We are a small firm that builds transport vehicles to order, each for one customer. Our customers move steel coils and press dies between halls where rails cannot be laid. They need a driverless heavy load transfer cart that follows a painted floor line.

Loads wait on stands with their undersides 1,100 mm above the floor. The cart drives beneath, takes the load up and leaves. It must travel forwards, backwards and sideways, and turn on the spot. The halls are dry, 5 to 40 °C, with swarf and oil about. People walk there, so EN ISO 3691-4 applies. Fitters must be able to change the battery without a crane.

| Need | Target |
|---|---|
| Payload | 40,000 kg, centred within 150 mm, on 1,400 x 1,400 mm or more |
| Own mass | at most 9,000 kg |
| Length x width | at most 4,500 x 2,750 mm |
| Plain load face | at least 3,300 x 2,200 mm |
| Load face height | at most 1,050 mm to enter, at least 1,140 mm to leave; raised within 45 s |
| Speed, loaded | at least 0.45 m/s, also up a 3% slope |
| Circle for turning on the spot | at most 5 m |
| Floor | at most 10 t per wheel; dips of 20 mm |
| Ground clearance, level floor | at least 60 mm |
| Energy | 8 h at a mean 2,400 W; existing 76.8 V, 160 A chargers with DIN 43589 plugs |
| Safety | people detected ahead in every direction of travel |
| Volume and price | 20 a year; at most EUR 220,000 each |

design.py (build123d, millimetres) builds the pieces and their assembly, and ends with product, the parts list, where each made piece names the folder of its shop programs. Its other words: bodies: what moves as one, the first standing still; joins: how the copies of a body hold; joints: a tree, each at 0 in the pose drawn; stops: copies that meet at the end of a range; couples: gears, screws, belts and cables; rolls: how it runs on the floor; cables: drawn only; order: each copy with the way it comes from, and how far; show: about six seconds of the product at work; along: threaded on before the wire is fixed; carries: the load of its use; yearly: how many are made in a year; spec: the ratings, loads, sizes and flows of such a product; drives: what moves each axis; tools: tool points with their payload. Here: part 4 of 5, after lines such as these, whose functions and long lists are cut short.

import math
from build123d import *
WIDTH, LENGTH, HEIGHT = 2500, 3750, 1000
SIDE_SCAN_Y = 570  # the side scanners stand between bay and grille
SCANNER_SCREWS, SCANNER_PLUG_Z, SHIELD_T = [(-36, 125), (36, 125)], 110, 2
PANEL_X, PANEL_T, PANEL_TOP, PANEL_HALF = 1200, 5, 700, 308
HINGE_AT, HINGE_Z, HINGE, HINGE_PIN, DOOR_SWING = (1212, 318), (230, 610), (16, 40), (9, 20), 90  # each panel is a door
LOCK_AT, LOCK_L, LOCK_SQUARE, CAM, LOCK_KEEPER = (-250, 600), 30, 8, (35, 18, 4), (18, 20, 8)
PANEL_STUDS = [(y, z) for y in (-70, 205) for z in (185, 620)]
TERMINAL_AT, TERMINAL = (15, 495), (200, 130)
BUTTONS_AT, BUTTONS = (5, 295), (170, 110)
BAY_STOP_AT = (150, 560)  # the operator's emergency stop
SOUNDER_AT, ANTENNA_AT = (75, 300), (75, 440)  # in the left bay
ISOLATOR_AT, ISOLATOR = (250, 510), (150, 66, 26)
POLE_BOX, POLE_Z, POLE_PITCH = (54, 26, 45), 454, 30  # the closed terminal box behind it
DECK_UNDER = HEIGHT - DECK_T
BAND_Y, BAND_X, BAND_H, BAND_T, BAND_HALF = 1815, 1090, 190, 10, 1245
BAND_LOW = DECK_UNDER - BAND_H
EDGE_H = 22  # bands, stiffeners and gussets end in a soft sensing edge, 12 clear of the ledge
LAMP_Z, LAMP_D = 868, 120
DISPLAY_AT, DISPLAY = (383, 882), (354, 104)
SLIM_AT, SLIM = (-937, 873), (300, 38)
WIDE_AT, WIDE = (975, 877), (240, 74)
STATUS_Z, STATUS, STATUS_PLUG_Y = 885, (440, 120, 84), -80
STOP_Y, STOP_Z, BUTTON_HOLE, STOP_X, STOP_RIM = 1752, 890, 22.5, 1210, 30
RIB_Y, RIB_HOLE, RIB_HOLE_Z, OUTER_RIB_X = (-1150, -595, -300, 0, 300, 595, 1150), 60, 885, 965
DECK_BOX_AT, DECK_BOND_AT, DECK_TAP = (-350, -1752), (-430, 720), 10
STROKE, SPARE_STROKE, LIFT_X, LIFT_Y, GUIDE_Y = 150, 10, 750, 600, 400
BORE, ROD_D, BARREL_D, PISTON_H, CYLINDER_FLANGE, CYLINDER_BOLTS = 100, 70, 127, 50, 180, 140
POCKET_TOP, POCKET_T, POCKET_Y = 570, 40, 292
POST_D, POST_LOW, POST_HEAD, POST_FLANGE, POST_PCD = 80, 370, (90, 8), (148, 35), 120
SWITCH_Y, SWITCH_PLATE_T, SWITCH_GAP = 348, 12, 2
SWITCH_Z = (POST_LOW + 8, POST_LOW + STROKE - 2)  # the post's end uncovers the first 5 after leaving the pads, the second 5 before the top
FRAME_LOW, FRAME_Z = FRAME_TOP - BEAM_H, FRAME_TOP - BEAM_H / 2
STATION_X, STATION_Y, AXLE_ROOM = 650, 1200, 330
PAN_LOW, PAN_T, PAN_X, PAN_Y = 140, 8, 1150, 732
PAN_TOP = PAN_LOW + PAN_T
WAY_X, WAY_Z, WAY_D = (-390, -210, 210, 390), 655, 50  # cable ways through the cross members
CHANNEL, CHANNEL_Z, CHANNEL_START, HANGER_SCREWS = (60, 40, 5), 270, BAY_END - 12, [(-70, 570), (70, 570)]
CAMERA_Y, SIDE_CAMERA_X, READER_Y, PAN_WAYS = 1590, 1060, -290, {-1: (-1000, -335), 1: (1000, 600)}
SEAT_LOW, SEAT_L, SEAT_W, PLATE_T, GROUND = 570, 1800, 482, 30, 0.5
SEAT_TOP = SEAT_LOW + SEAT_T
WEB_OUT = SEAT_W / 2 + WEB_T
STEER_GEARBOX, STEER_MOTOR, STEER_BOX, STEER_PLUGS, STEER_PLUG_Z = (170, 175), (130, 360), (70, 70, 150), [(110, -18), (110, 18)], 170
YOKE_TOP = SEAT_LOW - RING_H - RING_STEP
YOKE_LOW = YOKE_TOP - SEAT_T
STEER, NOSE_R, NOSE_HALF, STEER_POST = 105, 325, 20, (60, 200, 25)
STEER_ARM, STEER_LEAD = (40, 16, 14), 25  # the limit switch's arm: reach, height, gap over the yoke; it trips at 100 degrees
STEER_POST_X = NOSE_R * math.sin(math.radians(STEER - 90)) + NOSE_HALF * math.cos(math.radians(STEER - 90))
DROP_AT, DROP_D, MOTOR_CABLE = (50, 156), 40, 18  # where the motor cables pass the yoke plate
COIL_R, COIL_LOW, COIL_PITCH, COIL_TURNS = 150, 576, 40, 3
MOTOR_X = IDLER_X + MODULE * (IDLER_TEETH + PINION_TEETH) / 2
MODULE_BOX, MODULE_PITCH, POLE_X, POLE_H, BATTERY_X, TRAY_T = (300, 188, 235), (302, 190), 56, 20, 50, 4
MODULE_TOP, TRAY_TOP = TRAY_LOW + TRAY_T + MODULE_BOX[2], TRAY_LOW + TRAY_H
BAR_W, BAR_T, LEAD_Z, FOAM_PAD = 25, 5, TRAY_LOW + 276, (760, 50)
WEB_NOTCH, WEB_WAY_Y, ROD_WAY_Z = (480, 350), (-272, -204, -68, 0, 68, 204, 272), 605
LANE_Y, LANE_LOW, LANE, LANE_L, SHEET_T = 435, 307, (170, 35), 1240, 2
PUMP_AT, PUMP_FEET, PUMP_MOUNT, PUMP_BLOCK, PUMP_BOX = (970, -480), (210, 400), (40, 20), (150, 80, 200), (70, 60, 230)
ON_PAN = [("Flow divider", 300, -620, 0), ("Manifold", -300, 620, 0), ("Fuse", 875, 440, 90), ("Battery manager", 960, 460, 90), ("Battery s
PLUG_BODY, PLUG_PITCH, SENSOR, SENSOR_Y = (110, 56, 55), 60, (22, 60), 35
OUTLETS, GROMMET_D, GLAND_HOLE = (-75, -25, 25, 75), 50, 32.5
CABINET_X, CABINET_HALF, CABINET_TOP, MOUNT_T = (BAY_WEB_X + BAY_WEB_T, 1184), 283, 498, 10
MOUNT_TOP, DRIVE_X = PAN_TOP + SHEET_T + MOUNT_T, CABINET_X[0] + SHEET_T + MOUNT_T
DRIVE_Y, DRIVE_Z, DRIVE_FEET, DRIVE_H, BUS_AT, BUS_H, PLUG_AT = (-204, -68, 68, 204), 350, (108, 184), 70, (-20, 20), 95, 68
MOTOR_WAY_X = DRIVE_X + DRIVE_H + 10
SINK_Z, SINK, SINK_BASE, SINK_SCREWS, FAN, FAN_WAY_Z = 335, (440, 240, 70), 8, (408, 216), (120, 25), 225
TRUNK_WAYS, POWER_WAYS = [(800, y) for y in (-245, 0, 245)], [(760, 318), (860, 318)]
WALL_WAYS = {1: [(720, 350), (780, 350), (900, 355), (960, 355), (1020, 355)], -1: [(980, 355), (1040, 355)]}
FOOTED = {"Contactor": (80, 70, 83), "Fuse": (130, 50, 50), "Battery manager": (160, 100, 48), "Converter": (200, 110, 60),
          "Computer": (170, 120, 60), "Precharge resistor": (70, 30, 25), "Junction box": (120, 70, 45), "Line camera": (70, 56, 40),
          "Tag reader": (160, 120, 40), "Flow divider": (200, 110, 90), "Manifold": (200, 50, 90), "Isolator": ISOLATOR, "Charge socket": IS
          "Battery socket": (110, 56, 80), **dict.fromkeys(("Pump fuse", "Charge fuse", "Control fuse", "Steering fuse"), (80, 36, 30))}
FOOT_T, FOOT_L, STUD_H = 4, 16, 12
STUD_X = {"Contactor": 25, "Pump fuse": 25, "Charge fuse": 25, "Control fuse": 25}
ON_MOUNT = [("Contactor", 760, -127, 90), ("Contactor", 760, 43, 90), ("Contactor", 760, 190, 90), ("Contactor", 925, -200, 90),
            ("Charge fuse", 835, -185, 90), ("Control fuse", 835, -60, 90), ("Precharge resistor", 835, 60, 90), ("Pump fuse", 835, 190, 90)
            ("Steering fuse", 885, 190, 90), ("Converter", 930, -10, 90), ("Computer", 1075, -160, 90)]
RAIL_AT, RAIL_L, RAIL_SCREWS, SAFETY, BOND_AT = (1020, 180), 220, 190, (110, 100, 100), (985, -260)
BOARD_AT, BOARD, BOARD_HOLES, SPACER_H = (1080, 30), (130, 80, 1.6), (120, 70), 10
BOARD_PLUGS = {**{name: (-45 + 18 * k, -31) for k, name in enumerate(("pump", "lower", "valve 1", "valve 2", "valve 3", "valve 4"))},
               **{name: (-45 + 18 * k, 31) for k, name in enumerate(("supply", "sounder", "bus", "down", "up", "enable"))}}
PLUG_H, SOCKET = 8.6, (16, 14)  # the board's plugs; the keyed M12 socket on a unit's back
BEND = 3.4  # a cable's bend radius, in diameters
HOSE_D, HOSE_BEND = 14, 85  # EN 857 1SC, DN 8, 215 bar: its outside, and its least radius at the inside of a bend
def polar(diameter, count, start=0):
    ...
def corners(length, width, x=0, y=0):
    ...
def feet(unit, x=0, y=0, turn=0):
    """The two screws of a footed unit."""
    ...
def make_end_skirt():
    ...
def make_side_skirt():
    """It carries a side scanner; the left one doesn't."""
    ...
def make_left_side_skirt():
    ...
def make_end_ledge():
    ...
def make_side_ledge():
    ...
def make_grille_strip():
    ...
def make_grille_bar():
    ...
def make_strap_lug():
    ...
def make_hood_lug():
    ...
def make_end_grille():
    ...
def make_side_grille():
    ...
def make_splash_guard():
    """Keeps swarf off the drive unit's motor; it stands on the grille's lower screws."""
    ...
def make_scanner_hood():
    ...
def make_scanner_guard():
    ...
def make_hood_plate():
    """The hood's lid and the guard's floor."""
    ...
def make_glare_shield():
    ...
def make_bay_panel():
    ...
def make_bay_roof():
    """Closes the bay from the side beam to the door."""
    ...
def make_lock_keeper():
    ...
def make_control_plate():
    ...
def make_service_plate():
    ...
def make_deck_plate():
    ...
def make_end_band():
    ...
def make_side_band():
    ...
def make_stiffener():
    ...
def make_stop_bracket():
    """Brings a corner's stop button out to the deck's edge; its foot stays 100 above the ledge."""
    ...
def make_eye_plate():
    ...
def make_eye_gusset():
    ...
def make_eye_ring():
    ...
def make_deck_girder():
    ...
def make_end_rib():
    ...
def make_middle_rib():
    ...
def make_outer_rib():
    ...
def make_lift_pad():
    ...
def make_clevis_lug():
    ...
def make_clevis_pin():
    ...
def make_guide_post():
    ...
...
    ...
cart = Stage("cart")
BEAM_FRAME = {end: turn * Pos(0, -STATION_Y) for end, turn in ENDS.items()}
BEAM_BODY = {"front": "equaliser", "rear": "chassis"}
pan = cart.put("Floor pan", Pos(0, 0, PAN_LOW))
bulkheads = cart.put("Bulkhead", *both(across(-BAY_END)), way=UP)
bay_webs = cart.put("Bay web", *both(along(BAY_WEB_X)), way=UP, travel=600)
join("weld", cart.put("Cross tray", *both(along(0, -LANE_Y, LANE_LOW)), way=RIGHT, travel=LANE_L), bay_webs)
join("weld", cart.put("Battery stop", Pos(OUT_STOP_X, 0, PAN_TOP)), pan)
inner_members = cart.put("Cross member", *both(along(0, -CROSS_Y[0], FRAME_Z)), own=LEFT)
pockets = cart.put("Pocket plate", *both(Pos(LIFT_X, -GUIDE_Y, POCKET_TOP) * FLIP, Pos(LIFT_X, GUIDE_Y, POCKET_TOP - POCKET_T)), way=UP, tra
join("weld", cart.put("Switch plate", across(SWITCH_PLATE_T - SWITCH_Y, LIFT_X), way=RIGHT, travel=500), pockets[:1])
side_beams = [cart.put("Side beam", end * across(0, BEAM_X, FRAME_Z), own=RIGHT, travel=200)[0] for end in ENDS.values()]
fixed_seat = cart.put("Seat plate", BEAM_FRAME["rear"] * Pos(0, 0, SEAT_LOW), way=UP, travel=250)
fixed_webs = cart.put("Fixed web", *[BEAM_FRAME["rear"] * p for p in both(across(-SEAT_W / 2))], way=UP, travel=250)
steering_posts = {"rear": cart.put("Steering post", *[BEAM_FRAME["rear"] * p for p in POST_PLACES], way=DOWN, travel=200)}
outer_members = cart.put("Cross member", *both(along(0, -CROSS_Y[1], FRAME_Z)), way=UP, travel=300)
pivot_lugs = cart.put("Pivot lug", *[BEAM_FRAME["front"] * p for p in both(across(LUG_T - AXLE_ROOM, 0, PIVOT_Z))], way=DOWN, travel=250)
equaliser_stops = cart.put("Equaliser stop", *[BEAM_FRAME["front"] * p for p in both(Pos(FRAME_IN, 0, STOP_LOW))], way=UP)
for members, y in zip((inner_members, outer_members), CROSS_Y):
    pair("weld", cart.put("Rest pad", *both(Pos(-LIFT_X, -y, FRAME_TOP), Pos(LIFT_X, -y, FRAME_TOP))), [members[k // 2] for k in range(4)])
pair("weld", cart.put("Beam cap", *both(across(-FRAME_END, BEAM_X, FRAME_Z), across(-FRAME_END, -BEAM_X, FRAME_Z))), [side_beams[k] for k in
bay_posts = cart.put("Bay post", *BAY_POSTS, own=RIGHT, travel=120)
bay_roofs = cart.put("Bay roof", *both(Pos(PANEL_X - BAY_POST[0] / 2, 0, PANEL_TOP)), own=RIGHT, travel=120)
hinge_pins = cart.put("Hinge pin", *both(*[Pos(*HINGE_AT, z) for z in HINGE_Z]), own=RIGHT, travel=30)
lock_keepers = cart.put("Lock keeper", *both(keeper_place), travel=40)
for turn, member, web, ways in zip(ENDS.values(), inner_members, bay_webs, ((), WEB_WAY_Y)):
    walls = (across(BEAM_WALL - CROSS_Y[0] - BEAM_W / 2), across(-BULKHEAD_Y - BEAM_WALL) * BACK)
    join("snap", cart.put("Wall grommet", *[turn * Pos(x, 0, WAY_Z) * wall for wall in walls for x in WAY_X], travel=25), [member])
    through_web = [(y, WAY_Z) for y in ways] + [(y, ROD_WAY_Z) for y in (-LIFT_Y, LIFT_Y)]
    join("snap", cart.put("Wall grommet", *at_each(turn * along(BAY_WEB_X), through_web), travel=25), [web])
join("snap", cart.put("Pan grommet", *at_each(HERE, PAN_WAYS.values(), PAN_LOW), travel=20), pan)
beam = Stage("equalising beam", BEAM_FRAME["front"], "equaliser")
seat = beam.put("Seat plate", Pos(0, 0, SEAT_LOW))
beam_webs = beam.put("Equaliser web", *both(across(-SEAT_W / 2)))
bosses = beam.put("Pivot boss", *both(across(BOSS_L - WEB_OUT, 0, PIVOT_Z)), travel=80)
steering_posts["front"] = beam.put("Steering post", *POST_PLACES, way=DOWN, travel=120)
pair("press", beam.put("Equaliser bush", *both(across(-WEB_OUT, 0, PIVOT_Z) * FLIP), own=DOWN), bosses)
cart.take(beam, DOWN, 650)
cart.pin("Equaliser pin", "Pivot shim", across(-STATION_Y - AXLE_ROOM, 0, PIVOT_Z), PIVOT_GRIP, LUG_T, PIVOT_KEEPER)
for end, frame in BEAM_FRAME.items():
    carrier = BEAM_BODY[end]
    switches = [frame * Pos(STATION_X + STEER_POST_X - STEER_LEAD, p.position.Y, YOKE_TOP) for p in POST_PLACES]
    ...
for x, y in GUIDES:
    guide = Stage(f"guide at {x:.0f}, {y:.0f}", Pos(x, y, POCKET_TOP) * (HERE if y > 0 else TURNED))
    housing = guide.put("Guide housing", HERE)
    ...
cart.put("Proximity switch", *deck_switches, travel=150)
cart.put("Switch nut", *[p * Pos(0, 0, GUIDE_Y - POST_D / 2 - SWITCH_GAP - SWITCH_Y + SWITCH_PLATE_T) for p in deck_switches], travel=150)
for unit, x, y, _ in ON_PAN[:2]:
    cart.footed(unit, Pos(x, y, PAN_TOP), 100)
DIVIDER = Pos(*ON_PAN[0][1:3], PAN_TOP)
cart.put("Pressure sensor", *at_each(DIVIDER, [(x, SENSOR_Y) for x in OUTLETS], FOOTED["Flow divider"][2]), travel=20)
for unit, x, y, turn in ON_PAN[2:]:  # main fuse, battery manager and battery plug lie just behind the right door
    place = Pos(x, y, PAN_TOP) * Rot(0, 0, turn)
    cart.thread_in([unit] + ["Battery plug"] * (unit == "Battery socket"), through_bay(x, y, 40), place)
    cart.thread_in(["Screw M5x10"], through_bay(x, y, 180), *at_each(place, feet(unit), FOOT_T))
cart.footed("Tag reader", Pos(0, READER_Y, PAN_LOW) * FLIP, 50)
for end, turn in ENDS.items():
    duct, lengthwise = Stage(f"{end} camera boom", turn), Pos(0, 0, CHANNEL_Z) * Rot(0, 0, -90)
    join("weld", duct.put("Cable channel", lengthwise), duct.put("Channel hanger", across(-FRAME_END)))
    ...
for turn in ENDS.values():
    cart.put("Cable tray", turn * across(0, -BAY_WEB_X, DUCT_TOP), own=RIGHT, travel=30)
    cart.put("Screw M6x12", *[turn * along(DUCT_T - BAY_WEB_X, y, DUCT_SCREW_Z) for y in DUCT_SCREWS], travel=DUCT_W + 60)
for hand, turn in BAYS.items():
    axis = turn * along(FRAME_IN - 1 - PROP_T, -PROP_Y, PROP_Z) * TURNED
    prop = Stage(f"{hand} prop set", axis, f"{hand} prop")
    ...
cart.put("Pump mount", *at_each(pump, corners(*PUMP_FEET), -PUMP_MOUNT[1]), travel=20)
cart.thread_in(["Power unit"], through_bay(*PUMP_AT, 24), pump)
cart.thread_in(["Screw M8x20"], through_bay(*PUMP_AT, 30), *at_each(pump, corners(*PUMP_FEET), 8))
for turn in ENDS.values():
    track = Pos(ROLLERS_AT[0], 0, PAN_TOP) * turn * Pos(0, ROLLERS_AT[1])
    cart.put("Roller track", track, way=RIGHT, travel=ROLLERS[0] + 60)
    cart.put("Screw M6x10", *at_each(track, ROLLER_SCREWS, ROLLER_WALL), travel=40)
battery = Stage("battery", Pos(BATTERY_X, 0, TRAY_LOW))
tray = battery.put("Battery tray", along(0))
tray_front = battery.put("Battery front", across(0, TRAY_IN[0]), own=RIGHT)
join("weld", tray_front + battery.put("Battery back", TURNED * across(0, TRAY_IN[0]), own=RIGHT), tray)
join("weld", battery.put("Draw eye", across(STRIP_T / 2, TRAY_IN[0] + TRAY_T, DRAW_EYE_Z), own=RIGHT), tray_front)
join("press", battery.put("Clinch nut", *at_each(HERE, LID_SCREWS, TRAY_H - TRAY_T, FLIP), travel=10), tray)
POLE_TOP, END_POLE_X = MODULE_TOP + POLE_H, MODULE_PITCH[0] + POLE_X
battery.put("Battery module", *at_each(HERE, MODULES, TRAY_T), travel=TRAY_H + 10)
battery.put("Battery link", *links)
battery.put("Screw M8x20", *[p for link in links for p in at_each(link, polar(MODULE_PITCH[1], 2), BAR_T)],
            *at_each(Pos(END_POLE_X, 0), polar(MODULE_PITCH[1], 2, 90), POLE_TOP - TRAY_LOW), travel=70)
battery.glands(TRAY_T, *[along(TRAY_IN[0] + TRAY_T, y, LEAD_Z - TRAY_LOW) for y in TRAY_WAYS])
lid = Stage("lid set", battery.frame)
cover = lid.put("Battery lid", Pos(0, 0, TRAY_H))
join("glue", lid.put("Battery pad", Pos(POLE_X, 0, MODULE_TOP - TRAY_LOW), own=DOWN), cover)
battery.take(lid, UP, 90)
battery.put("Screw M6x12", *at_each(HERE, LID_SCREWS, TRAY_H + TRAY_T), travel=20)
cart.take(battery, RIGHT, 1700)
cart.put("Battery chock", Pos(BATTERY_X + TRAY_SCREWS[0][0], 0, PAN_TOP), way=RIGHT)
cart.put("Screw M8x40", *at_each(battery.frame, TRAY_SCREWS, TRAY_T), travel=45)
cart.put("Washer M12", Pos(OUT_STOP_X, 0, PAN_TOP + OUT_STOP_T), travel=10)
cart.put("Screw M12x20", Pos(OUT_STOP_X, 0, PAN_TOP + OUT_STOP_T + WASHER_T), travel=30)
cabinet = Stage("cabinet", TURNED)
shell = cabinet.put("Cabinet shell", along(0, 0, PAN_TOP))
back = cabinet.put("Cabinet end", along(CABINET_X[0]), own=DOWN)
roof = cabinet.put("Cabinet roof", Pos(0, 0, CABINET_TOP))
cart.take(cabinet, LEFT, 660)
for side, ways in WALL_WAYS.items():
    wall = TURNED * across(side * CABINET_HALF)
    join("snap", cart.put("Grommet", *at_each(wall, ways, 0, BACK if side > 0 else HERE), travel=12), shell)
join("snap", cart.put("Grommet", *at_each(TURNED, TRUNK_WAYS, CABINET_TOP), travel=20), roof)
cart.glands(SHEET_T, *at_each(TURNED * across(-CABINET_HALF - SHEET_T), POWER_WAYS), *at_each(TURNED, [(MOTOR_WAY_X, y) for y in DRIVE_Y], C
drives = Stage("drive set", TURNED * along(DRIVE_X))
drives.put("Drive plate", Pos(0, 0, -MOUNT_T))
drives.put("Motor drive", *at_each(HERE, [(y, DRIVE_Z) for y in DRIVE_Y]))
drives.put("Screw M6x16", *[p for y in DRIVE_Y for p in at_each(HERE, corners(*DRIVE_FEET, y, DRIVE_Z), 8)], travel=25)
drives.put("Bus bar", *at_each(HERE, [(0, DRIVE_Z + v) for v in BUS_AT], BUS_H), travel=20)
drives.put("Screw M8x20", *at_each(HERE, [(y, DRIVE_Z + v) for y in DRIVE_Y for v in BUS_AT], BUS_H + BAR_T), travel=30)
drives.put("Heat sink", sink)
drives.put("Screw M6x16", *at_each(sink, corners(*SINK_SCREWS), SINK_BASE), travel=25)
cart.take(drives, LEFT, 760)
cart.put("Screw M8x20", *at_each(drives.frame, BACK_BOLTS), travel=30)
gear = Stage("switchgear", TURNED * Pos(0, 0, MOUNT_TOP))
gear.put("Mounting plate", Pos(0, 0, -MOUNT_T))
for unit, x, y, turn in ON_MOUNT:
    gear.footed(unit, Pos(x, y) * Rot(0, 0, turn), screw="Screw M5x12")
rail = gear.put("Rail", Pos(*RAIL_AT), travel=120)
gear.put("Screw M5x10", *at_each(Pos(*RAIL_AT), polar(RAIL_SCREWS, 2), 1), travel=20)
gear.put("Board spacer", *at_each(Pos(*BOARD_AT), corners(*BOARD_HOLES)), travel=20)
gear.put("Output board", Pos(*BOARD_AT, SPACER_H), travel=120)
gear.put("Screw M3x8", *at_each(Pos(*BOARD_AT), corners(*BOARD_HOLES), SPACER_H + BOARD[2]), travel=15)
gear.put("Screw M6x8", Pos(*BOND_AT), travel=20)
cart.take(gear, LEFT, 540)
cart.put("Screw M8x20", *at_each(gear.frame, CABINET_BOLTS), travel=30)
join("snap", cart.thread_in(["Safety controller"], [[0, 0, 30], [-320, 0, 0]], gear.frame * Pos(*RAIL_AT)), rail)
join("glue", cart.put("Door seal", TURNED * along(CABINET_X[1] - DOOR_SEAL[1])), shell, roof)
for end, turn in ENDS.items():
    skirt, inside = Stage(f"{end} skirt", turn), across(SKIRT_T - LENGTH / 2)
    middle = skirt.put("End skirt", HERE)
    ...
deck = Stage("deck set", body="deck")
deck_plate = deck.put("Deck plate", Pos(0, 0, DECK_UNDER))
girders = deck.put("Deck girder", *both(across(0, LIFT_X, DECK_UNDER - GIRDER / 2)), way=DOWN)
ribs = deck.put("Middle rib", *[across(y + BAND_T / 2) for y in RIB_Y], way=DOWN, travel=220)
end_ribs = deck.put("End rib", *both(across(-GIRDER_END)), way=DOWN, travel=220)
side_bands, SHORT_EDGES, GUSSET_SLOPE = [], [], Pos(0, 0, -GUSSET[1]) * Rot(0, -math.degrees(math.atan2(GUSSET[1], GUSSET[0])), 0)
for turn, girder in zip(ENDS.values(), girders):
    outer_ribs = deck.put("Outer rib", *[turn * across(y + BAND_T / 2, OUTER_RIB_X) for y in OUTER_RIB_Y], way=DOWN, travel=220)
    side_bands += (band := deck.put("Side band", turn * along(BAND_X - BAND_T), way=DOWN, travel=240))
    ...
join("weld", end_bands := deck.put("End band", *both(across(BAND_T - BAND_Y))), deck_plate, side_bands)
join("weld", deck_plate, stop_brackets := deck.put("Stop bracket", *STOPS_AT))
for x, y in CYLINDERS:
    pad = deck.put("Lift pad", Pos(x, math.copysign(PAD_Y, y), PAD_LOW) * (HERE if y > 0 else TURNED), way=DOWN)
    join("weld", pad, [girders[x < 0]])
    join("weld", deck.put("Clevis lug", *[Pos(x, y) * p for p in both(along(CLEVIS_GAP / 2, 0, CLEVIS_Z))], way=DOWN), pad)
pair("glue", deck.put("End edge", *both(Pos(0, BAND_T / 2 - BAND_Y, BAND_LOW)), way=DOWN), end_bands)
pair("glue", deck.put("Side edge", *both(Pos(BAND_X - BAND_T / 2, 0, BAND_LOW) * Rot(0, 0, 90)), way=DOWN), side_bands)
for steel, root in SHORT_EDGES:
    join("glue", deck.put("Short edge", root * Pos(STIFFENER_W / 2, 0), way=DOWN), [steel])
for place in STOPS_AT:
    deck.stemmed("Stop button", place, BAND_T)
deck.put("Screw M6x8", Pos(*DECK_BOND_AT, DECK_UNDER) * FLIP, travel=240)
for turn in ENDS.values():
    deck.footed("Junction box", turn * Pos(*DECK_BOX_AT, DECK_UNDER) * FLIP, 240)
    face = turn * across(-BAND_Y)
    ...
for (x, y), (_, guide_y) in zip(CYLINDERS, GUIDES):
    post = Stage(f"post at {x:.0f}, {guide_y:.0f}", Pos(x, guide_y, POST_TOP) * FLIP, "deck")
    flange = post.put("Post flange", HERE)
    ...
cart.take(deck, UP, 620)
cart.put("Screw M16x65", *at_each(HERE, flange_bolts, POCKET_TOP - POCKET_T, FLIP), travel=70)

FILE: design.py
# ---------------------------------------------------------------- middle bays: controls on the right door, charging on the left, which shuts the cabinet
for k, (hand, turn) in enumerate(BAYS.items()):
    bay, latch = Stage(f"{hand} bay", turn * along(PANEL_X), f"{hand} door"), f"{hand} lock"
    panel = bay.put("Bay panel", HERE)
    sockets = bay.put("Hinge socket", *[along(PANEL_X).inverse() * Pos(*HINGE_AT, z) for z in HINGE_Z], way=UP)
    join("weld", sockets, panel)
    join("press", bay.put("Clinch stud", *at_each(HERE, PANEL_STUDS, PANEL_T, FLIP), own=DOWN, travel=25), panel)
    plate, thick = ("Control plate", PANEL_T) if hand == "right" else ("Service plate", SHEET_T)
    bay.put(plate, Pos(0, 0, -thick), own=DOWN, travel=30)
    bay.put("Nut M6", *at_each(HERE, PANEL_STUDS, -thick, FLIP), travel=20)
    lock = Pos(*LOCK_AT, PANEL_T)
    barrel, spindle = bay.unit({"Lock barrel": None, "Lock spindle": latch}, lock)
    bay.put("Panel nut", lock * Pos(0, 0, -PANEL_T) * FLIP, travel=36)
    cam = bay.put("Lock cam", lock * Pos(0, 0, -LOCK_L - CAM[2]), own=DOWN, travel=20, body=latch)
    bay.put("Screw M5x12", lock * Pos(0, 0, -LOCK_L - CAM[2]) * FLIP, travel=20, body=latch)
    upright, poles = Rot(0, 0, 90), Pos(*ISOLATOR_AT, PANEL_T) * Rot(0, 0, 90)
    if hand == "right":
        bay.flush(["Operator terminal", "Terminal screen"], TERMINAL, Pos(*TERMINAL_AT) * upright)
        bay.flush(["Button box"], BUTTONS, Pos(*BUTTONS_AT) * upright)
        bay.stemmed("Stop button", Pos(*BAY_STOP_AT), PANEL_T)
        bay.unit({"Isolator": None, "Isolator handle": None}, poles)
        bay.put("Screw M5x10", *at_each(poles, feet("Isolator"), FOOT_T), travel=20)
    else:
        bay.stemmed("Sounder", Pos(*SOUNDER_AT), thick)
        bay.stemmed("Antenna", Pos(*ANTENNA_AT), thick)
        bay.footed("Charge socket", poles)
    cart.take(bay, heading(turn, RIGHT), 120, lift=HINGE_PIN[1] + 1)
    hinge(bay.body, "chassis", bay.body, turn * Pos(*HINGE_AT, sum(HINGE_Z) / 2), range=[0, DOOR_SWING], after={latch: 90}, holds_by=[cam[0], lock_keepers[k]])
    hinge(latch, bay.body, latch, bay.frame * lock * Pos(0, 0, -LOCK_L / 2), holds_by=[barrel, spindle])
    stop(bay.body, 0, panel[0], bay_posts[2 * k])
    stop(bay.body, DOOR_SWING, sockets[0], hinge_pins[2 * k])


# ================================================================ cables and hoses
CABLES = []
RED, BLUE, ORANGE, SIGNAL, EARTH, HOSE = "#b01810 rubber", "#1c3c8c rubber", "#e06a10 rubber", "#70747a rubber", "#8cb820 rubber", "black rubber"


def leg(*way, body="chassis", frame=HERE, radius=None):
    """A stretch of cable that goes with one body, by its corners. It is clipped down, unless it is a loop or a coil."""
    return body, [Vector(*point(frame, corner)) for corner in way], radius


def cable(d, finish, *legs):
    """Rounds each leg's corners; between two legs the cable hangs free."""
    through = []
    for body, way, radius in legs:
        runs = [(b - a).normalized() for a, b in zip(way, way[1:])]
        marks = [(way[0], runs[0])]
        for corner, into, out in zip(way[1:], runs, runs[1:]):
            back = (radius or BEND * d) * math.tan(math.radians(into.get_angle(out)) / 2)
            marks += [(corner - into * back, into), (corner + out * back, out)]
        marks.append((way[-1], runs[-1]))
        marks[1:] = [mark for before, mark in zip(marks, marks[1:]) if (mark[0] - before[0]).length > 2]
        through += [[body, [round(v, 1) for v in at], [round(v, 3) for v in run]] for at, run in marks]
    CABLES.append({"d": d, "finish": finish, "through": through})


def from_door(d, finish, hand, on_door, low, *onward):
    """A lead that leaves a door near its hinge, and hangs in a loose loop down to low: slack for the door's whole swing."""
    (x, y, _), (x1, y1, _) = on_door[-1], onward[0]
    cable(d, finish, leg(*on_door, body=f"{hand} door", frame=BAYS[hand]),
          leg((x, y, low + BEND * d + 3), (x, y, low), (x1, y1, low), *onward, frame=BAYS[hand]))


def hose(*way):
    cable(HOSE_D, HOSE, leg(*way, radius=HOSE_BEND + HOSE_D / 2))


def rise(terminal, z):
    """Straight up from a terminal to that height."""
    return [terminal, (*terminal[:2], z)]


def drop(terminal, z):
    return rise(terminal, z)[::-1]


def bay(*way):
    """From the cart's frame into the cabinet's, or back."""
    return [(-x, -y, z) for x, y, z in way]


def wire(d, finish, *way):
    """A lead inside the cabinet."""
    cable(d, finish, leg(*bay(*way)))


def bridge(d, finish, start, end, z):
    wire(d, finish, *rise(start, z), *drop(end, z))


def top(unit, u, v=0, stud=0, copy=0):
    """A terminal on the top of a footed unit; those of the cabinet in its frame."""
    at = point(PLACES[unit][copy], (u, v, FOOTED[unit][2] + stud))
    return bay(at)[0] if any(unit == mounted[0] for mounted in ON_MOUNT) else tuple(at)


def studs(unit, copy=0):
    return [top(unit, side * STUD_X[unit], 0, STUD_H, copy) for side in (-1, 1)]


def bus(pole, drive, x):
    """Inward from x to a screw of the plus (0) or minus (1) bar."""
    return [(at, DRIVE_Y[drive], DRIVE_Z + BUS_AT[pole]) for at in (x, DRIVE_X + BUS_H + BAR_T + 8)]


def safety(u, v):
    return RAIL_AT[0] + u, RAIL_AT[1] + v, MOUNT_TOP + 4 + SAFETY[2]


def board(name):
    return BOARD_AT[0] + BOARD_PLUGS[name][0], BOARD_AT[1] + BOARD_PLUGS[name][1], MOUNT_TOP + SPACER_H + BOARD[2] + PLUG_H


# traction current: battery, its plug, main fuse, isolator, two contactors, plus bar; minus bar, shunt, plug, battery
FIRST, SECOND, PUMPING, CHARGING = (studs("Contactor", copy) for copy in range(4))
PUMP_FUSE, CHARGE_FUSE, CONTROL_FUSE = map(studs, ("Pump fuse", "Charge fuse", "Control fuse"))
(_, _, FUSE_Y, _), (_, _, SHUNT_Y, _), (_, PLUG_X, PLUG_Y, _) = ON_PAN[2:]
PLUG_POLES, PLUG_TOP, ENTRY_Z = (PLUG_X - PLUG_PITCH / 2, PLUG_X + PLUG_PITCH / 2), PAN_TOP + FOOTED["Battery socket"][2] + PLUG_BODY[2], PAN_TOP + 25
FUSE_ENDS, SHUNT_ENDS = ([y + side * FOOTED[unit][0] / 2 for side in (-1, 1)] for unit, y in (("Fuse", FUSE_Y), ("Battery manager", SHUNT_Y)))
LANE_FLOOR, (PLUS_X, POWER_Z), (MINUS_X, _) = LANE_LOW + SHEET_T, *POWER_WAYS


def door_pole(side):
    """Down out of the terminal box on a door."""
    return rise((PANEL_X + PANEL_T - POLE_BOX[2] + 15, ISOLATOR_AT[0] + side * POLE_PITCH / 2, POLE_Z - POLE_BOX[1] / 2), POLE_Z - 35)


for y, x, finish, end in zip(TRAY_WAYS[1::-1], PLUG_POLES, (RED, BLUE), (FUSE_ENDS[0], SHUNT_ENDS[0])):
    cable(17, finish, leg((BATTERY_X + END_POLE_X + 6, y, POLE_TOP + 8), (490, y, LEAD_Z), (x, y, LEAD_Z), *drop((x, PLUG_Y, PLUG_TOP), LEAD_Z)))
    cable(17, finish, leg((x, PLUG_Y + PLUG_BODY[1] / 2, ENTRY_Z), (x, end, ENTRY_Z)))
from_door(17, RED, "right", door_pole(1), 240, (1045, 265, 460), (1045, 575, 460), (PLUG_POLES[0], 575, 460),
          (PLUG_POLES[0], 575, ENTRY_Z), (PLUG_POLES[0], FUSE_ENDS[1], ENTRY_Z))
from_door(17, RED, "right", door_pole(-1), 240, (1010, 235, 440), (1010, 385, 440), (1010, 385, POWER_Z), *bay((PLUS_X, -385, POWER_Z), *drop(FIRST[0], POWER_Z)))
cable(17, BLUE, leg((PLUG_POLES[1], SHUNT_ENDS[1], ENTRY_Z), *rise((PLUG_POLES[1], 610, ENTRY_Z), 290), (PLUG_POLES[1], 410, 290), (700, 410, POWER_Z),
                    *bay((MINUS_X, -410, POWER_Z), (MINUS_X, DRIVE_Y[0], POWER_Z), *bus(1, 0, 730))))
bridge(17, RED, FIRST[1], SECOND[0], 315)
wire(17, RED, SECOND[1], *bus(0, 2, SECOND[1][0]))

# branches, each behind its own fuse: controls and precharge, charging, pump, steering
bridge(6, RED, FIRST[0], CONTROL_FUSE[0], 280)
bridge(6, RED, CONTROL_FUSE[1], top("Converter", -80, 45), 250)
wire(6, BLUE, *rise(top("Converter", -80, 25), 345), *bus(1, 1, 730))
bridge(4, RED, CONTROL_FUSE[1], top("Precharge resistor", -25), 225)
bridge(4, RED, top("Precharge resistor", 25), SECOND[0], 280)
bridge(12, RED, FIRST[0], CHARGE_FUSE[0], 297)
bridge(12, RED, CHARGE_FUSE[1], CHARGING[1], 297)
from_door(12, RED, "left", door_pole(-1), 300, (1090, 235, POLE_Z), (1090, CHARGING[0][1], POLE_Z), *drop(CHARGING[0], POLE_Z))
from_door(12, BLUE, "left", door_pole(1), 300, (1090, 265, 480), (850, 265, 480), (850, DRIVE_Y[2], 480), *bus(1, 2, 750))
wire(9, RED, *rise(PUMP_FUSE[1], DRIVE_Z + BUS_AT[0]), (760, 185, DRIVE_Z + BUS_AT[0]), *bus(0, 3, 705))
bridge(9, RED, PUMP_FUSE[0], PUMPING[0], 288)
PUMP_LOW = PAN_TOP + PUMP_MOUNT[1]
PUMP_POLE_X, PUMP_POLE_Y, PUMP_POLE_Z = PUMP_AT[0] - PUMP_BOX[0] / 2, PUMP_AT[1] - PUMP_FEET[1] / 2, PUMP_LOW + PUMP_BOX[2] - 15
for finish, side, x, lane, (way_x, way_z), tail in ((BLUE, 1, 850, -372, WALL_WAYS[1][0], bus(1, 3, 720)),
                                                    (RED, -1, 830, -388, WALL_WAYS[1][1], [(780, 262, 350), *drop(PUMPING[1], 350)])):
    y = PUMP_POLE_Y + 12 * side
    cable(9, finish, leg((PUMP_POLE_X, y, PUMP_POLE_Z), (x, y, PUMP_POLE_Z), *rise((x, lane, PUMP_POLE_Z), LANE_FLOOR + 5), (-610, lane, LANE_FLOOR + 5),
                         (-670, lane, way_z), (-way_x, lane, way_z), *bay((way_x, CABINET_HALF - 10, way_z), *tail)))
wire(9, RED, *rise(top("Steering fuse", -30, 8), 300), (790, 125, 300), (740, 125, DRIVE_Z + BUS_AT[0]), *bus(0, 2, 715))
wire(9, BLUE, *rise(top("Steering fuse", -35, -8), 385), (760, DRIVE_Y[3], 385), *bus(1, 3, 720))

# control wiring in the cabinet
bridge(6, SIGNAL, top("Converter", 85, 45), safety(-45, -40), 290)
bridge(6, SIGNAL, top("Converter", -60, 15), top("Computer", 70, 50), 250)
bridge(6, SIGNAL, top("Converter", 60, 15), board("supply"), 245)
bridge(5, SIGNAL, top("Computer", 70, 15), board("bus"), 245)
bridge(5, SIGNAL, top("Computer", 70, 33), safety(15, -40), 290)
bridge(5, SIGNAL, safety(45, -40), board("enable"), 285)
bridge(5, SIGNAL, board("pump"), top("Contactor", 0, -25, copy=2), 268)
for copy, v, u, z in ((0, -25, 20, 300), (1, -10, 20, 298), (3, -25, 0, 318)):
    bridge(5, SIGNAL, safety(-45 + 4 * copy, v), top("Contactor", u, -25, copy=copy), z)
DRIVE_FACE = DRIVE_X + DRIVE_H
wire(6, SIGNAL, *rise(safety(-45, 10), 295), (740, DRIVE_Y[3] - 65, 295), (700, DRIVE_Y[3], 295), (DRIVE_FACE, DRIVE_Y[3], 295))
for y0, y1 in zip(DRIVE_Y, DRIVE_Y[1:]):
    wire(6, SIGNAL, *[(x, y, 280) for x, y in ((DRIVE_FACE, y0 + 40), (DRIVE_FACE + 25, y0 + 40), (DRIVE_FACE + 25, y1 - 40), (DRIVE_FACE, y1 - 40))])
bridge(5, SIGNAL, safety(-50, -12), top("Steering fuse", -12, -10), 285)
wire(5, SIGNAL, (DRIVE_X - MOUNT_T, 0, FAN_WAY_Z), (660, 0, FAN_WAY_Z), (700, -30, FAN_WAY_Z), (790, -30, 260), *drop(top("Converter", -20, 45), 260))


def to_hinge(start, x, y=200, z=400):
    """From a unit's socket along its door's back, and down."""
    return [start, (x, *start[1:]), (x, start[1], z), (x, y, z), (x, y, z - 30)]


from_door(5, SIGNAL, "left", to_hinge((PANEL_X - STEM_L, *SOUNDER_AT), 1144), 200, (1105, 200, 300), *drop(board("sounder"), 300))
from_door(5, SIGNAL, "left", to_hinge((PANEL_X - STEM_L, *ANTENNA_AT), 1136, 185), 210, (1085, 185, 390), *drop(top("Computer", 50, 15), 390))
from_door(6, SIGNAL, "left", door_pole(0), 270, (1070, 250, 400), *drop(safety(45, 15), 400))  # the charge socket's pilot contacts and CAN
SENSE_WAY = top("Battery manager", -35, -15)
cable(8, SIGNAL, leg(*rise((BATTERY_X + END_POLE_X + 20, TRAY_WAYS[2], MODULE_TOP), LEAD_Z), (SENSE_WAY[0], TRAY_WAYS[2], LEAD_Z), *drop(SENSE_WAY, LEAD_Z)))


# axles: each wheel motor's cable lies in a loose coil over its swivel, like a clock spring, between a clip on the beam and the yoke's bush.
# 2.5 and 3 turns take the 105 degrees by opening to R170 or closing to R135, which is 7.5 diameters; nothing twists.
def over_roof(start, way, y, z=410):
    """From a terminal across the cabinet at z, up through its roof, and inward through the bay web at y."""
    return bay(*rise(start, z), (*way, z), (*way, WAY_Z), (way[0] - 110, -y, WAY_Z))


def coil(side):
    """A point on the coil whose foot is on that side, by its angle from +x and its radius."""
    def at(angle, radius=COIL_R):
        return (*polar(2 * radius, 1, angle)[0], COIL_LOW + COIL_PITCH * (angle - 180 + 90 * side) / 360)
    return at


COIL_END, COIL_CORNER = 90 + 360 * COIL_TURNS, COIL_R / math.cos(math.radians(30))
for (end, frame), plugs, trunk, web_y, terminal, steer_u in zip(BEAM_FRAME.items(), (DRIVE_Y[2:], DRIVE_Y[:2]), TRUNK_WAYS[:0:-1], (WEB_WAY_Y[0], 0),
                                                                (safety(-45, 40), safety(-45, 22)), (22, 5)):
    carrier, unit = BEAM_BODY[end], frame * Pos(STATION_X, 0)
    for plug, way, side in zip(plugs, WAY_X[:1:-1], (-1, 1)):
        (x, y), member = (side * DROP_AT[0], side * DROP_AT[1]), point(frame, (way, AXLE_ROOM + 20, WAY_Z))
        on_coil, foot = coil(side), 180 - 90 * side
        head = on_coil(COIL_END)
        cable(MOTOR_CABLE, ORANGE, leg(*bay(*rise((MOTOR_WAY_X, plug, DRIVE_Z + PLUG_AT + 15), WAY_Z)), (member[0], -plug, WAY_Z), member),
              leg((way, COIL_R + 70, WAY_Z), (way, COIL_R, WAY_Z), (way + 190, *head[1:]), (STATION_X - 10, *head[1:]), body=carrier, frame=frame),
              leg(head, *[on_coil(a, COIL_CORNER) for a in range(COIL_END - 30, foot + 120, -60)], on_coil(foot + 120), body=carrier, frame=unit, radius=COIL_R),
              leg(on_coil(foot + 6), (x, y, COIL_LOW), (x, y, YOKE_LOW - 10), body=f"{end} drive yoke", frame=unit),
              leg((x, side * (MOTOR_X - 58), 345), (x, side * (MOTOR_X - 50), 345), body=f"{end} drive rocker", frame=unit))
    # one cable feeds an axle's two steering motors, beside its signal trunk
    (feed, link), (_, onward) = ([tuple(point(steering_seat(side), (*plug, SEAT_TOP + STEER_PLUG_Z))) for plug in STEER_PLUGS[::side]] for side in (-1, 1))
    member = point(frame, (WAY_X[0], AXLE_ROOM + 20, WAY_Z))
    cable(14, ORANGE, leg(*over_roof(top("Steering fuse", steer_u), (trunk[0], trunk[1] + 12.5), web_y - 12.5, 425), (member[0], web_y - 12.5, WAY_Z), member),
          leg((WAY_X[0], 215, WAY_Z), (WAY_X[0], 150, WAY_Z), (feed[0], 60, 700), *drop(feed, 700), body=carrier, frame=frame))
    cable(14, ORANGE, leg(*rise(link, 700), *drop(onward, 700), body=carrier, frame=frame))
    box_z, member = SEAT_TOP + 24, point(frame, (WAY_X[1], AXLE_ROOM + 20, WAY_Z))
    cable(9, SIGNAL, leg(*over_roof(terminal, trunk, web_y, 300 if end == "front" else 410), (member[0], web_y, WAY_Z), member),
          leg((-90, 0, box_z), (-FOOTED["Junction box"][1] / 2, 0, box_z), body=carrier, frame=frame))
    for side in (-1, 1):
        x, outside, inside = STATION_X + STEER_POST_X - STEER_LEAD, side * (WEB_OUT + STEER_POST[2] / 2), side * (SEAT_W / 2 - 14)
        cable(5, SIGNAL, leg(*rise((x, outside, YOKE_TOP + SWITCH_GAP + 62), 735), (x, inside, 735), (x, inside, SEAT_TOP + 24), (22, inside, box_z),
                             (22, side * FOOTED["Junction box"][0] / 2, box_z), body=carrier, frame=frame))

# sensors, valves and controls: each lead drops into a cross tray, and runs to a grommet in the cabinet's wall
DEEP, SHALLOW, HOP_Z, CHANNEL_WAY_Z = UNIT_DEPTH + SOCKET[1], BAND_T + SOCKET[1], WALL_WAYS[-1][0][1], CHANNEL_Z + 20
VALVES, VALVE_Z = corners(2 * (LIFT_X - 40), 2 * LIFT_Y), POCKET_TOP + BARREL_LOW - 45


def from_valve(k):
    x, y = VALVES[k]
    return 5, [(x, y, VALVE_Z + 30), *rise((math.copysign(650, x), y, VALVE_Z + 30), HOP_Z)], board(f"valve {k + 1}")

def from_end(side):
    """The scanner's and the line camera's leads, along the cable channel."""
    scanner = [(-7, side * (LENGTH / 2 + SHIELD_T), SCANNER_PLUG_Z), *rise((-7, side * 1800, SCANNER_PLUG_Z), CHANNEL_WAY_Z)]
    return [(d, [*start, *rise((x, side * 560, CHANNEL_WAY_Z), HOP_Z)], terminal) for d, x, start, terminal in (
        (6, -7, scanner, safety(0, 18 - side * 22)), (5, 5, rise((5, side * CAMERA_Y, CHANNEL_Z), CHANNEL_WAY_Z), top("Computer", -15 - side * 45, 50)))]


def from_side_camera(side):
    (x, y), low = PAN_WAYS[side], PAN_LOW - 20
    return [(side * (SIDE_CAMERA_X - FOOTED["Line camera"][1] / 2), 0, low), (x, 0, low), *rise((x, y, low), HOP_Z)]


def from_side_scanner(side, z):
    """From the side scanner of the front (-1) or rear (1) skirt, up behind the skirt to that height."""
    y = side * SIDE_SCAN_Y
    return [(-side * (WIDTH / 2 + SHIELD_T), y, SCANNER_PLUG_Z), *rise((-side * 1200, y, SCANNER_PLUG_Z), z)]


def to_cabinet(side, k, head, terminal):
    """The k-th lead of the front (-1) or rear (1) tray, from its head to its terminal."""
    first_lane, ways = (408, WALL_WAYS[1][2:]) if side < 0 else (445, WALL_WAYS[-1])
    slots = [x + 7 * n for x, _ in ways for n in range(-2, 3)]
    (x, _, z), lane, slot = head[-1], side * (first_lane + 7 * k), (slots[:10] + slots[11:])[k]
    in_tray = [(x, lane, LANE_FLOOR + 3), (-610, lane, LANE_FLOOR + 3), (-690, lane, HOP_Z)] if x > -LANE_L / 2 else []
    return *head, (x, lane, z), *in_tray, (-slot, lane, HOP_Z), *bay((slot, -side * 255, HOP_Z), *drop(terminal, LEVELS[side][k]))


SWITCH_TAIL, PUMP_FACE = POST_D / 2 + SWITCH_GAP + 62 - GUIDE_Y, PUMP_AT[0] - PUMP_BLOCK[0] / 2
SENSORS = [point(DIVIDER, (x, SENSOR_Y, FOOTED["Flow divider"][2] + SENSOR[1])) for x in OUTLETS]
FRONT_LEADS = [(5, rise((0, READER_Y, PAN_LOW), HOP_Z), top("Computer", -20, 50)),
               (5, [(x, PUMP_AT[1], HOP_Z) for x in (PUMP_FACE, 870)], board("lower")), from_valve(2), *from_end(-1),
               *[(5, [(LIFT_X, SWITCH_TAIL, z), (LIFT_X, -270, z), (x, -270, z)], board(name)) for z, x, name in zip(SWITCH_Z, (690, 675), ("down", "up"))],
               *[(5, rise(sensor, HOP_Z), safety(u, 40)) for sensor, u in zip(SENSORS, (12, 24, 36, 48))], from_valve(0),
               (6, [*from_side_scanner(-1, FRAME_LOW - 5), (875, -SIDE_SCAN_Y, FRAME_LOW - 5)], safety(22, 15))]  # over the power unit
REAR_LEADS = [(5, rise(top("Battery manager", -55, -35), HOP_Z), safety(-15, -40)), from_valve(3), *from_end(1), from_valve(1),
              (5, from_side_camera(1), top("Computer", 10, 15))]
DOOR_LEADS = [((PANEL_X - DEEP, *TERMINAL_AT), 1117, top("Computer", -20, 15)), ((PANEL_X - DEEP, *BUTTONS_AT), 1125, safety(30, -20)),
              ((PANEL_X - STEM_L, *BAY_STOP_AT), 1133, safety(45, -20))]
# the heights at which they cross the cabinet
LEVELS = {-1: (320, 300, 360, 460, 460, 310, 440, 330, 420, 330, 410, 340, 350), 1: (430, 460, 310, 320, 300, 320, 300, 370, 380, 300)}
for side, leads in ((-1, FRONT_LEADS), (1, REAR_LEADS)):
    for k, (d, head, terminal) in enumerate(leads):
        cable(d, SIGNAL, leg(*to_cabinet(side, k, head, terminal)))
for k, (start, x, terminal) in enumerate(DOOR_LEADS, len(REAR_LEADS)):
    from_door(5, SIGNAL, "right", to_hinge(start, x, z=400 + x - 1125), 200, *to_cabinet(1, k, [(x - 62, 335, HOP_Z)], terminal))
cable(6, SIGNAL, leg(*to_cabinet(1, len(REAR_LEADS) + len(DOOR_LEADS), from_side_scanner(1, HOP_Z), safety(30, -40))))
cable(5, SIGNAL, leg(*from_side_camera(-1), *bay(*[(6 - PAN_WAYS[-1][0], y, HOP_Z) for y in (310, 255)], *drop(top("Computer", -45, 15), 390))))

# hoses DN 8, G3/8: the pump lifts through the flow divider to the pistons, and lowers through the manifold to the rod sides
PORT_Z, ROD_PORT_X, ROD_PORT_Z, OVER_BATTERY = PAN_TOP + 57, LIFT_X - CYLINDER_FLANGE / 2, POCKET_TOP + 15, 515
(_, DIVIDER_X, DIVIDER_Y, _), (_, MANIFOLD_X, MANIFOLD_Y, _) = ON_PAN[:2]
DIVIDER_END, MANIFOLD_END = DIVIDER_X + FOOTED["Flow divider"][0] / 2, MANIFOLD_X + FOOTED["Manifold"][0] / 2
for v, y, tail in ((-25, -645, [(DIVIDER_END, -645, PORT_Z)]), (0, -610, [(DIVIDER_END, -610, PORT_Z)]),  # pressure, and the reliefs' line to the tank
                   (25, -575, [*rise((470, -575, PORT_Z), OVER_BATTERY), *drop((470, MANIFOLD_Y, PORT_Z), OVER_BATTERY), (MANIFOLD_END, MANIFOLD_Y, PORT_Z)])):
    hose((PUMP_FACE, PUMP_AT[1] + v, PORT_Z), (840, PUMP_AT[1] + v, PORT_Z), (700, y, PORT_Z), *tail)
for outlet, k, z, way in zip(OUTLETS, (0, 1, 3, 2), (400, OVER_BATTERY, OVER_BATTERY, 345),
                             ([(-380, DIVIDER_Y, 400), (-500, -LIFT_Y, VALVE_Z)], [(DIVIDER_X + OUTLETS[1], 555, OVER_BATTERY), (-300, 555, 400), (-430, LIFT_Y, VALVE_Z)],
                              [(DIVIDER_X + OUTLETS[2], LIFT_Y, OVER_BATTERY), (DIVIDER_X + OUTLETS[2], LIFT_Y, VALVE_Z)],
                              [(512, -LIFT_Y, 345), (570, -LIFT_Y, VALVE_Z)])):
    hose(*rise(top("Flow divider", outlet, 0, STUD_H), z), *way, (*VALVES[k], VALVE_Z))
for outlet, (x, y) in zip(OUTLETS, ((-1, 1), (-1, -1), (1, -1), (1, 1))):
    under_trays = [(MANIFOLD_X + outlet, -LIFT_Y, 535)] * (y < 0)
    hose(*rise(top("Manifold", outlet, 0, STUD_H), 535 if y < 0 else ROD_WAY_Z), *under_trays, (x * 490, y * LIFT_Y, ROD_WAY_Z),
         (x * 580, y * LIFT_Y, ROD_WAY_Z), (x * 640, y * LIFT_Y, ROD_PORT_Z), (x * ROD_PORT_X, y * LIFT_Y, ROD_PORT_Z))

# the deck's lamps, displays, stop buttons and sensing edges; they pass the ribs in split conduit, which is left out
EDGE_Z = BAND_LOW - EDGE_H / 2
BOX_LOW, BOX_SIDE = DECK_UNDER - FOOTED["Junction box"][2], DECK_BOX_AT[0] + FOOTED["Junction box"][0] / 2
for turn in ENDS.values():
    for way, (u, v) in (([(0, STEM_L - BAND_Y, LAMP_Z), (0, -1745, LAMP_Z)], (50, 7)),
                        ([(DISPLAY_AT[0], DEEP - BAND_Y, DISPLAY_AT[1]), (DISPLAY_AT[0], -1728, DISPLAY_AT[1])], (35, 24)),
                        ([(WIDE_AT[0], SHALLOW - BAND_Y, WIDE_AT[1]), (WIDE_AT[0], -1770, WIDE_AT[1]), (900, -1770, 905)], (20, -18)),
                        ([(SLIM_AT[0], SHALLOW - BAND_Y, SLIM_AT[1]), (SLIM_AT[0], -1770, SLIM_AT[1])], (-30, -18)),
                        ([(STOP_X - STEM_L, -STOP_Y, STOP_Z), (1000, -STOP_Y, STOP_Z), (900, -1758, 916)], (5, -6)),
                        ([(STEM_L - STOP_X, -STOP_Y, STOP_Z)], (-45, 0)),
                        ([(BAND_X - SHALLOW, STATUS_PLUG_Y, STATUS_Z), (OUTER_RIB_X, STATUS_PLUG_Y, STATUS_Z), (OUTER_RIB_X, -1715, STATUS_Z), (900, -1715, 850)], (-15, 24)),
                        ([(-600, BAND_T - BAND_Y, EDGE_Z), (-600, -1780, EDGE_Z), (-600, -1780, 830)], (-50, -24)),
                        ([(BAND_T - BAND_X, -1730, EDGE_Z), (-1040, -1730, EDGE_Z), (-1040, -1730, 830)], (-50, 22))):
        cable(6, SIGNAL, leg(*way, *drop((DECK_BOX_AT[0] + u, DECK_BOX_AT[1] + v, BOX_LOW), way[-1][2]), body="deck", frame=turn))
for _, root in SHORT_EDGES:  # each short edge is looped into the side edge beside it
    start = Vector(*point(root, (20, BAND_T / 2, -EDGE_H / 2)))
    aside, inward = Vector(*heading(root, REAR)) * 25, math.copysign(BAND_X, start.X)
    cable(4, SIGNAL, leg(start, start + aside, (inward + math.copysign(8, start.X), start.Y + aside.Y, EDGE_Z), (inward, start.Y + aside.Y, EDGE_Z), body="deck"))


def from_deck_box(x, v):
    return [(BOX_SIDE, DECK_BOX_AT[1] + v, 960), (x, DECK_BOX_AT[1] + v, 960), (x, -1715, RIB_HOLE_Z + 15)]


cable(9, SIGNAL, leg(*from_deck_box(0, -15), *[point(TURNED, c) for c in from_deck_box(0, -15)[::-1]], body="deck"))
# The deck's trunk and its bonding lead hang in a loop that rises by half the stroke, without a drag chain
for d, finish, x, shift, start, z, tail in (
        (9, SIGNAL, -470, 8, safety(-30, -10), 410, [(-470, 675, RIB_HOLE_Z + 5), (-14, 675, RIB_HOLE_Z + 5), (-14, -1705, RIB_HOLE_Z + 5), *from_deck_box(-14, 0)[1::-1]]),
        (6, EARTH, -490, -8, (*BOND_AT, MOUNT_TOP + 6), 285, [(-490, 675, 900), *drop((*DECK_BOND_AT, DECK_UNDER - 6), 900)])):
    y = WEB_WAY_Y[-1] - shift
    cable(d, finish, leg(*over_roof(start, (TRUNK_WAYS[0][0], TRUNK_WAYS[0][1] + shift), y, z), (x, y, WAY_Z), (x, 490, WAY_Z), (x, 490, 560)),
          leg((x, 675, 560), *tail, body="deck"))


if __name__ == "__main__":
    def placed(piece, name):
        return [place * piece for place in PLACES[name]]

    assembly = Compound(children=[
        *placed(make_floor_pan(), "Floor pan"),  # Floor pan
        *placed(make_bulkhead(), "Bulkhead"),  # Bulkhead
        *placed(make_bay_web(), "Bay web"),  # Bay web
        *placed(make_side_beam(), "Side beam"),  # Side beam
        *placed(make_cross_member(), "Cross member"),  # Cross member
        *placed(make_beam_cap(), "Beam cap"),  # Beam cap
        *placed(make_pocket_plate(), "Pocket plate"),  # Pocket plate
        *placed(make_switch_plate(), "Switch plate"),  # Switch plate
        *placed(make_rest_pad(), "Rest pad"),  # Rest pad
        *placed(make_bay_post(), "Bay post"),  # Bay post
        *placed(make_bay_roof(), "Bay roof"),  # Bay roof
        *placed(make_lock_keeper(), "Lock keeper"),  # Lock keeper
        *placed(make_cable_channel(), "Cable channel"),  # Cable channel
        *placed(make_channel_hanger(), "Channel hanger"),  # Channel hanger
        *placed(make_seat_plate(), "Seat plate"),  # Seat plate
        *placed(make_fixed_web(), "Fixed web"),  # Fixed web
        *placed(make_equaliser_web(), "Equaliser web"),  # Equaliser web
        *placed(make_pivot_boss(), "Pivot boss"),  # Pivot boss
        *placed(make_pivot_lug(), "Pivot lug"),  # Pivot lug
        *placed(make_equaliser_stop(), "Equaliser stop"),  # Equaliser stop
        *placed(make_steering_post(), "Steering post"),  # Steering post
        *placed(make_equaliser_pin(), "Equaliser pin"),  # Equaliser pin
        *placed(make_rocker_pin(), "Rocker pin"),  # Rocker pin
        *placed(make_caster_pin(), "Caster pin"),  # Caster pin
        *placed(make_pivot_bush(), "Pivot bush"),  # Pivot bush
        *placed(make_equaliser_bush(), "Equaliser bush"),  # Equaliser bush
        *placed(make_keeper(), "Keeper"),  # Keeper
        *placed(make_drive_yoke_plate(), "Drive yoke plate"),  # Drive yoke plate
        *placed(make_caster_yoke_plate(), "Caster yoke plate"),  # Caster yoke plate
        *placed(make_yoke_cheek(), "Yoke cheek"),  # Yoke cheek
        *placed(make_rocker_block(), "Rocker block"),  # Rocker block
        *placed(make_rocker_plate(), "Rocker plate"),  # Rocker plate
        *placed(make_gear_case(), "Gear case"),  # Gear case
        *placed(make_motor_pinion(), "Motor pinion"),  # Motor pinion
        *placed(make_idler_gear(), "Idler gear"),  # Idler gear
        *placed(make_input_gear(), "Input gear"),  # Input gear
        *placed(make_idler_pin(), "Idler pin"),  # Idler pin
        *placed(make_idler_spacer(), "Idler spacer"),  # Idler spacer
        *placed(make_wheel_centre(), "Wheel centre"),  # Wheel centre
        *placed(make_caster_block(), "Caster block"),  # Caster block
        *placed(make_caster_axle(), "Caster axle"),  # Caster axle
        *placed(make_caster_hub(), "Caster hub"),  # Caster hub
        *placed(make_hub_cap(), "Hub cap"),  # Hub cap
        *placed(make_guide_housing(), "Guide housing"),  # Guide housing
        *placed(make_guide_bush(), "Guide bush"),  # Guide bush
        *placed(make_guide_post(), "Guide post"),  # Guide post
        *placed(make_post_flange(), "Post flange"),  # Post flange
        *placed(make_clevis_pin(), "Clevis pin"),  # Clevis pin
        *placed(make_prop_arm(), "Prop arm"),  # Prop arm
        *placed(make_prop_shaft(), "Prop shaft"),  # Prop shaft
        *placed(make_battery_tray(), "Battery tray"),  # Battery tray
        *placed(make_battery_front(), "Battery front"),  # Battery front
        *placed(make_battery_back(), "Battery back"),  # Battery back
        *placed(make_battery_lid(), "Battery lid"),  # Battery lid
        *placed(make_draw_eye(), "Draw eye"),  # Draw eye
        *placed(make_battery_chock(), "Battery chock"),  # Battery chock
        *placed(make_battery_stop(), "Battery stop"),  # Battery stop
        *placed(make_battery_link(), "Battery link"),  # Battery link
        *placed(make_bus_bar(), "Bus bar"),  # Bus bar
        *placed(make_cabinet_shell(), "Cabinet shell"),  # Cabinet shell
        *placed(make_cabinet_end(), "Cabinet end"),  # Cabinet end
        *placed(make_cabinet_roof(), "Cabinet roof"),  # Cabinet roof
        *placed(make_drive_plate(), "Drive plate"),  # Drive plate
        *placed(make_cross_tray(), "Cross tray"),  # Cross tray
        *placed(make_mounting_plate(), "Mounting plate"),  # Mounting plate
        *placed(make_cable_tray(), "Cable tray"),  # Cable tray
        *placed(make_output_board(), "Output board"),  # Output board
        *placed(make_end_skirt(), "End skirt"),  # End skirt
        *placed(make_side_skirt(), "Side skirt"),  # Side skirt
        *placed(make_left_side_skirt(), "Left side skirt"),  # Left side skirt
        *placed(make_end_ledge(), "End ledge"),  # End ledge
        *placed(make_side_ledge(), "Side ledge"),  # Side ledge
        *placed(make_grille_strip(), "Grille strip"),  # Grille strip
        *placed(make_grille_bar(), "Grille bar"),  # Grille bar
        *placed(make_splash_guard(), "Splash guard"),  # Splash guard
        *placed(make_strap_lug(), "Strap lug"),  # Strap lug
        *placed(make_hood_lug(), "Hood lug"),  # Hood lug
        *placed(make_end_grille(), "End grille"),  # End grille
        *placed(make_side_grille(), "Side grille"),  # Side grille
        *placed(make_scanner_guard(), "Scanner guard"),  # Scanner guard
        *placed(make_scanner_hood(), "Scanner hood"),  # Scanner hood
        *placed(make_hood_plate(), "Hood plate"),  # Hood plate
        *placed(make_glare_shield(), "Glare shield"),  # Glare shield
        *placed(make_bay_panel(), "Bay panel"),  # Bay panel
        *placed(make_control_plate(), "Control plate"),  # Control plate
        *placed(make_service_plate(), "Service plate"),  # Service plate
        *placed(make_deck_plate(), "Deck plate"),  # Deck plate
        *placed(make_deck_girder(), "Deck girder"),  # Deck girder
        *placed(make_middle_rib(), "Middle rib"),  # Middle rib
        *placed(make_outer_rib(), "Outer rib"),  # Outer rib
        *placed(make_end_rib(), "End rib"),  # End rib
        *placed(make_side_band(), "Side band"),  # Side band
        *placed(make_end_band(), "End band"),  # End band
        *placed(make_stiffener(), "Stiffener"),  # Stiffener
        *placed(make_stop_bracket(), "Stop bracket"),  # Stop bracket
        *placed(make_eye_plate(), "Eye plate"),  # Eye plate
        *placed(make_eye_gusset(), "Eye gusset"),  # Eye gusset
        *placed(make_eye_ring(), "Eye ring"),  # Eye ring
        *placed(make_lift_pad(), "Lift pad"),  # Lift pad
        *placed(make_clevis_lug(), "Clevis lug"),  # Clevis lug
        *placed(make_cap_screw(3, 8), "Screw M3x8"),  # Screw M3x8
        *placed(make_cap_screw(5, 10), "Screw M5x10"),  # Screw M5x10
        *placed(make_cap_screw(5, 12), "Screw M5x12"),  # Screw M5x12
        *placed(make_cap_screw(6, 8), "Screw M6x8"),  # Screw M6x8
        *placed(make_cap_screw(6, 10), "Screw M6x10"),  # Screw M6x10
        *placed(make_cap_screw(6, 12), "Screw M6x12"),  # Screw M6x12
        *placed(make_cap_screw(6, 16), "Screw M6x16"),  # Screw M6x16
        *placed(make_cap_screw(8, 20), "Screw M8x20"),  # Screw M8x20
        *placed(make_cap_screw(8, 40), "Screw M8x40"),  # Screw M8x40
        *placed(make_cap_screw(10, 20), "Screw M10x20"),  # Screw M10x20
        *placed(make_cap_screw(12, 20), "Screw M12x20"),  # Screw M12x20
        *placed(make_cap_screw(12, 35), "Screw M12x35"),  # Screw M12x35
        *placed(make_cap_screw(12, 55), "Screw M12x55"),  # Screw M12x55
        *placed(make_cap_screw(12, 60), "Screw M12x60"),  # Screw M12x60
        *placed(make_cap_screw(16, 55), "Screw M16x55"),  # Screw M16x55
        *placed(make_cap_screw(16, 65), "Screw M16x65"),  # Screw M16x65
        *placed(make_button_screw(8, 20), "Hood screw"),  # Hood screw
        *placed(make_countersunk_screw(4, 12), "Bezel screw"),  # Bezel screw
        *placed(make_nut(), "Nut M6"),  # Nut M6
        *placed(make_washer(), "Washer M12"),  # Washer M12
        *placed(make_rocker_shim(), "Rocker shim"),  # Rocker shim
        *placed(make_pivot_shim(), "Pivot shim"),  # Pivot shim
        *placed(make_clevis_shim(), "Clevis shim"),  # Clevis shim
        *placed(make_clinch_stud(), "Clinch stud"),  # Clinch stud
        *placed(make_clinch_nut(), "Clinch nut"),  # Clinch nut
        *placed(make_cap_seal(), "Cap seal"),  # Cap seal
        *placed(make_dowel(), "Dowel"),  # Dowel
        *placed(make_prop_handle(), "Prop handle"),  # Prop handle
        *placed(make_idler_inner_ring(), "Idler inner ring"),  # Idler inner ring
        *placed(make_idler_outer_ring(), "Idler outer ring"),  # Idler outer ring
        *placed(make_panel_nut(), "Panel nut"),  # Panel nut
        *placed(make_switch_nut(), "Switch nut"),  # Switch nut
        *placed(make_board_spacer(), "Board spacer"),  # Board spacer
        *placed(make_key(), "Key"),  # Key
        *placed(make_input_key(), "Input key"),  # Input key
        *placed(make_circlip(), "Circlip"),  # Circlip
        *placed(make_gear_circlip(), "Gear circlip"),  # Gear circlip
        *placed(make_input_circlip(), "Input circlip"),  # Input circlip
        *placed(make_bore_circlip(), "Bore circlip"),  # Bore circlip
        *placed(make_fill_plug(), "Fill plug"),  # Fill plug
        *placed(make_cable_gland(), "Cable gland"),  # Cable gland
        *placed(make_gland_nut(), "Gland nut"),  # Gland nut
        *placed(make_pan_grommet(), "Pan grommet"),  # Pan grommet
        *placed(make_wall_grommet(), "Wall grommet"),  # Wall grommet
        *placed(make_yoke_grommet(), "Yoke grommet"),  # Yoke grommet
        *placed(make_battery_pad(), "Battery pad"),  # Battery pad
        *placed(make_end_edge(), "End edge"),  # End edge
        *placed(make_side_edge(), "Side edge"),  # Side edge
        *placed(make_short_edge(), "Short edge"),  # Short edge
        *placed(make_door_seal(), "Door seal"),  # Door seal
        *placed(make_hinge_pin(), "Hinge pin"),  # Hinge pin
        *placed(make_hinge_socket(), "Hinge socket"),  # Hinge socket
        *placed(make_lock_barrel(), "Lock barrel"),  # Lock barrel
        *placed(make_lock_spindle(), "Lock spindle"),  # Lock spindle
        *placed(make_lock_cam(), "Lock cam"),  # Lock cam
        *placed(make_roller_track(), "Roller track"),  # Roller track
        *placed(make_grease_nipple(), "Grease nipple"),  # Grease nipple
        *placed(make_grommet(), "Grommet"),  # Grommet

        *placed(make_rocker_buffer(), "Rocker buffer"),  # Rocker buffer
        *placed(make_pump_mount(), "Pump mount"),  # Pump mount
        *placed(make_geared_race(), "Geared race"),  # Geared race
        *placed(make_inner_race(), "Geared inner race"),  # Geared inner race
        *placed(make_steering_motor(), "Steering motor"),  # Steering motor
        *placed(make_steering_pinion(), "Steering pinion"),  # Steering pinion
        *placed(make_tyre_band(), "Tyre band"),  # Tyre band
        *placed(make_tyre(), "Tyre"),  # Tyre
        *placed(make_motor_stator(), "Motor stator"),  # Motor stator
        *placed(make_motor_rotor(), "Motor rotor"),  # Motor rotor
        *placed(make_motor_brake(), "Motor brake"),  # Motor brake
        *placed(make_motor_encoder(), "Motor encoder"),  # Motor encoder
        *placed(make_gearbox_spindle(), "Gearbox spindle"),  # Gearbox spindle
        *placed(make_gearbox_hub(), "Gearbox hub"),  # Gearbox hub
        *placed(make_gearbox_input(), "Gearbox input"),  # Gearbox input
        *placed(make_bearing_cone(), "Bearing cone"),  # Bearing cone
        *placed(make_bearing_cup(), "Bearing cup"),  # Bearing cup
        *placed(make_hub_seal(), "Hub seal"),  # Hub seal
        *placed(make_locknut(), "Locknut"),  # Locknut
        *placed(make_proximity_switch(), "Proximity switch"),  # Proximity switch
        *placed(make_cylinder_barrel(), "Cylinder barrel"),  # Cylinder barrel
        *placed(make_cylinder_rod(), "Cylinder rod"),  # Cylinder rod
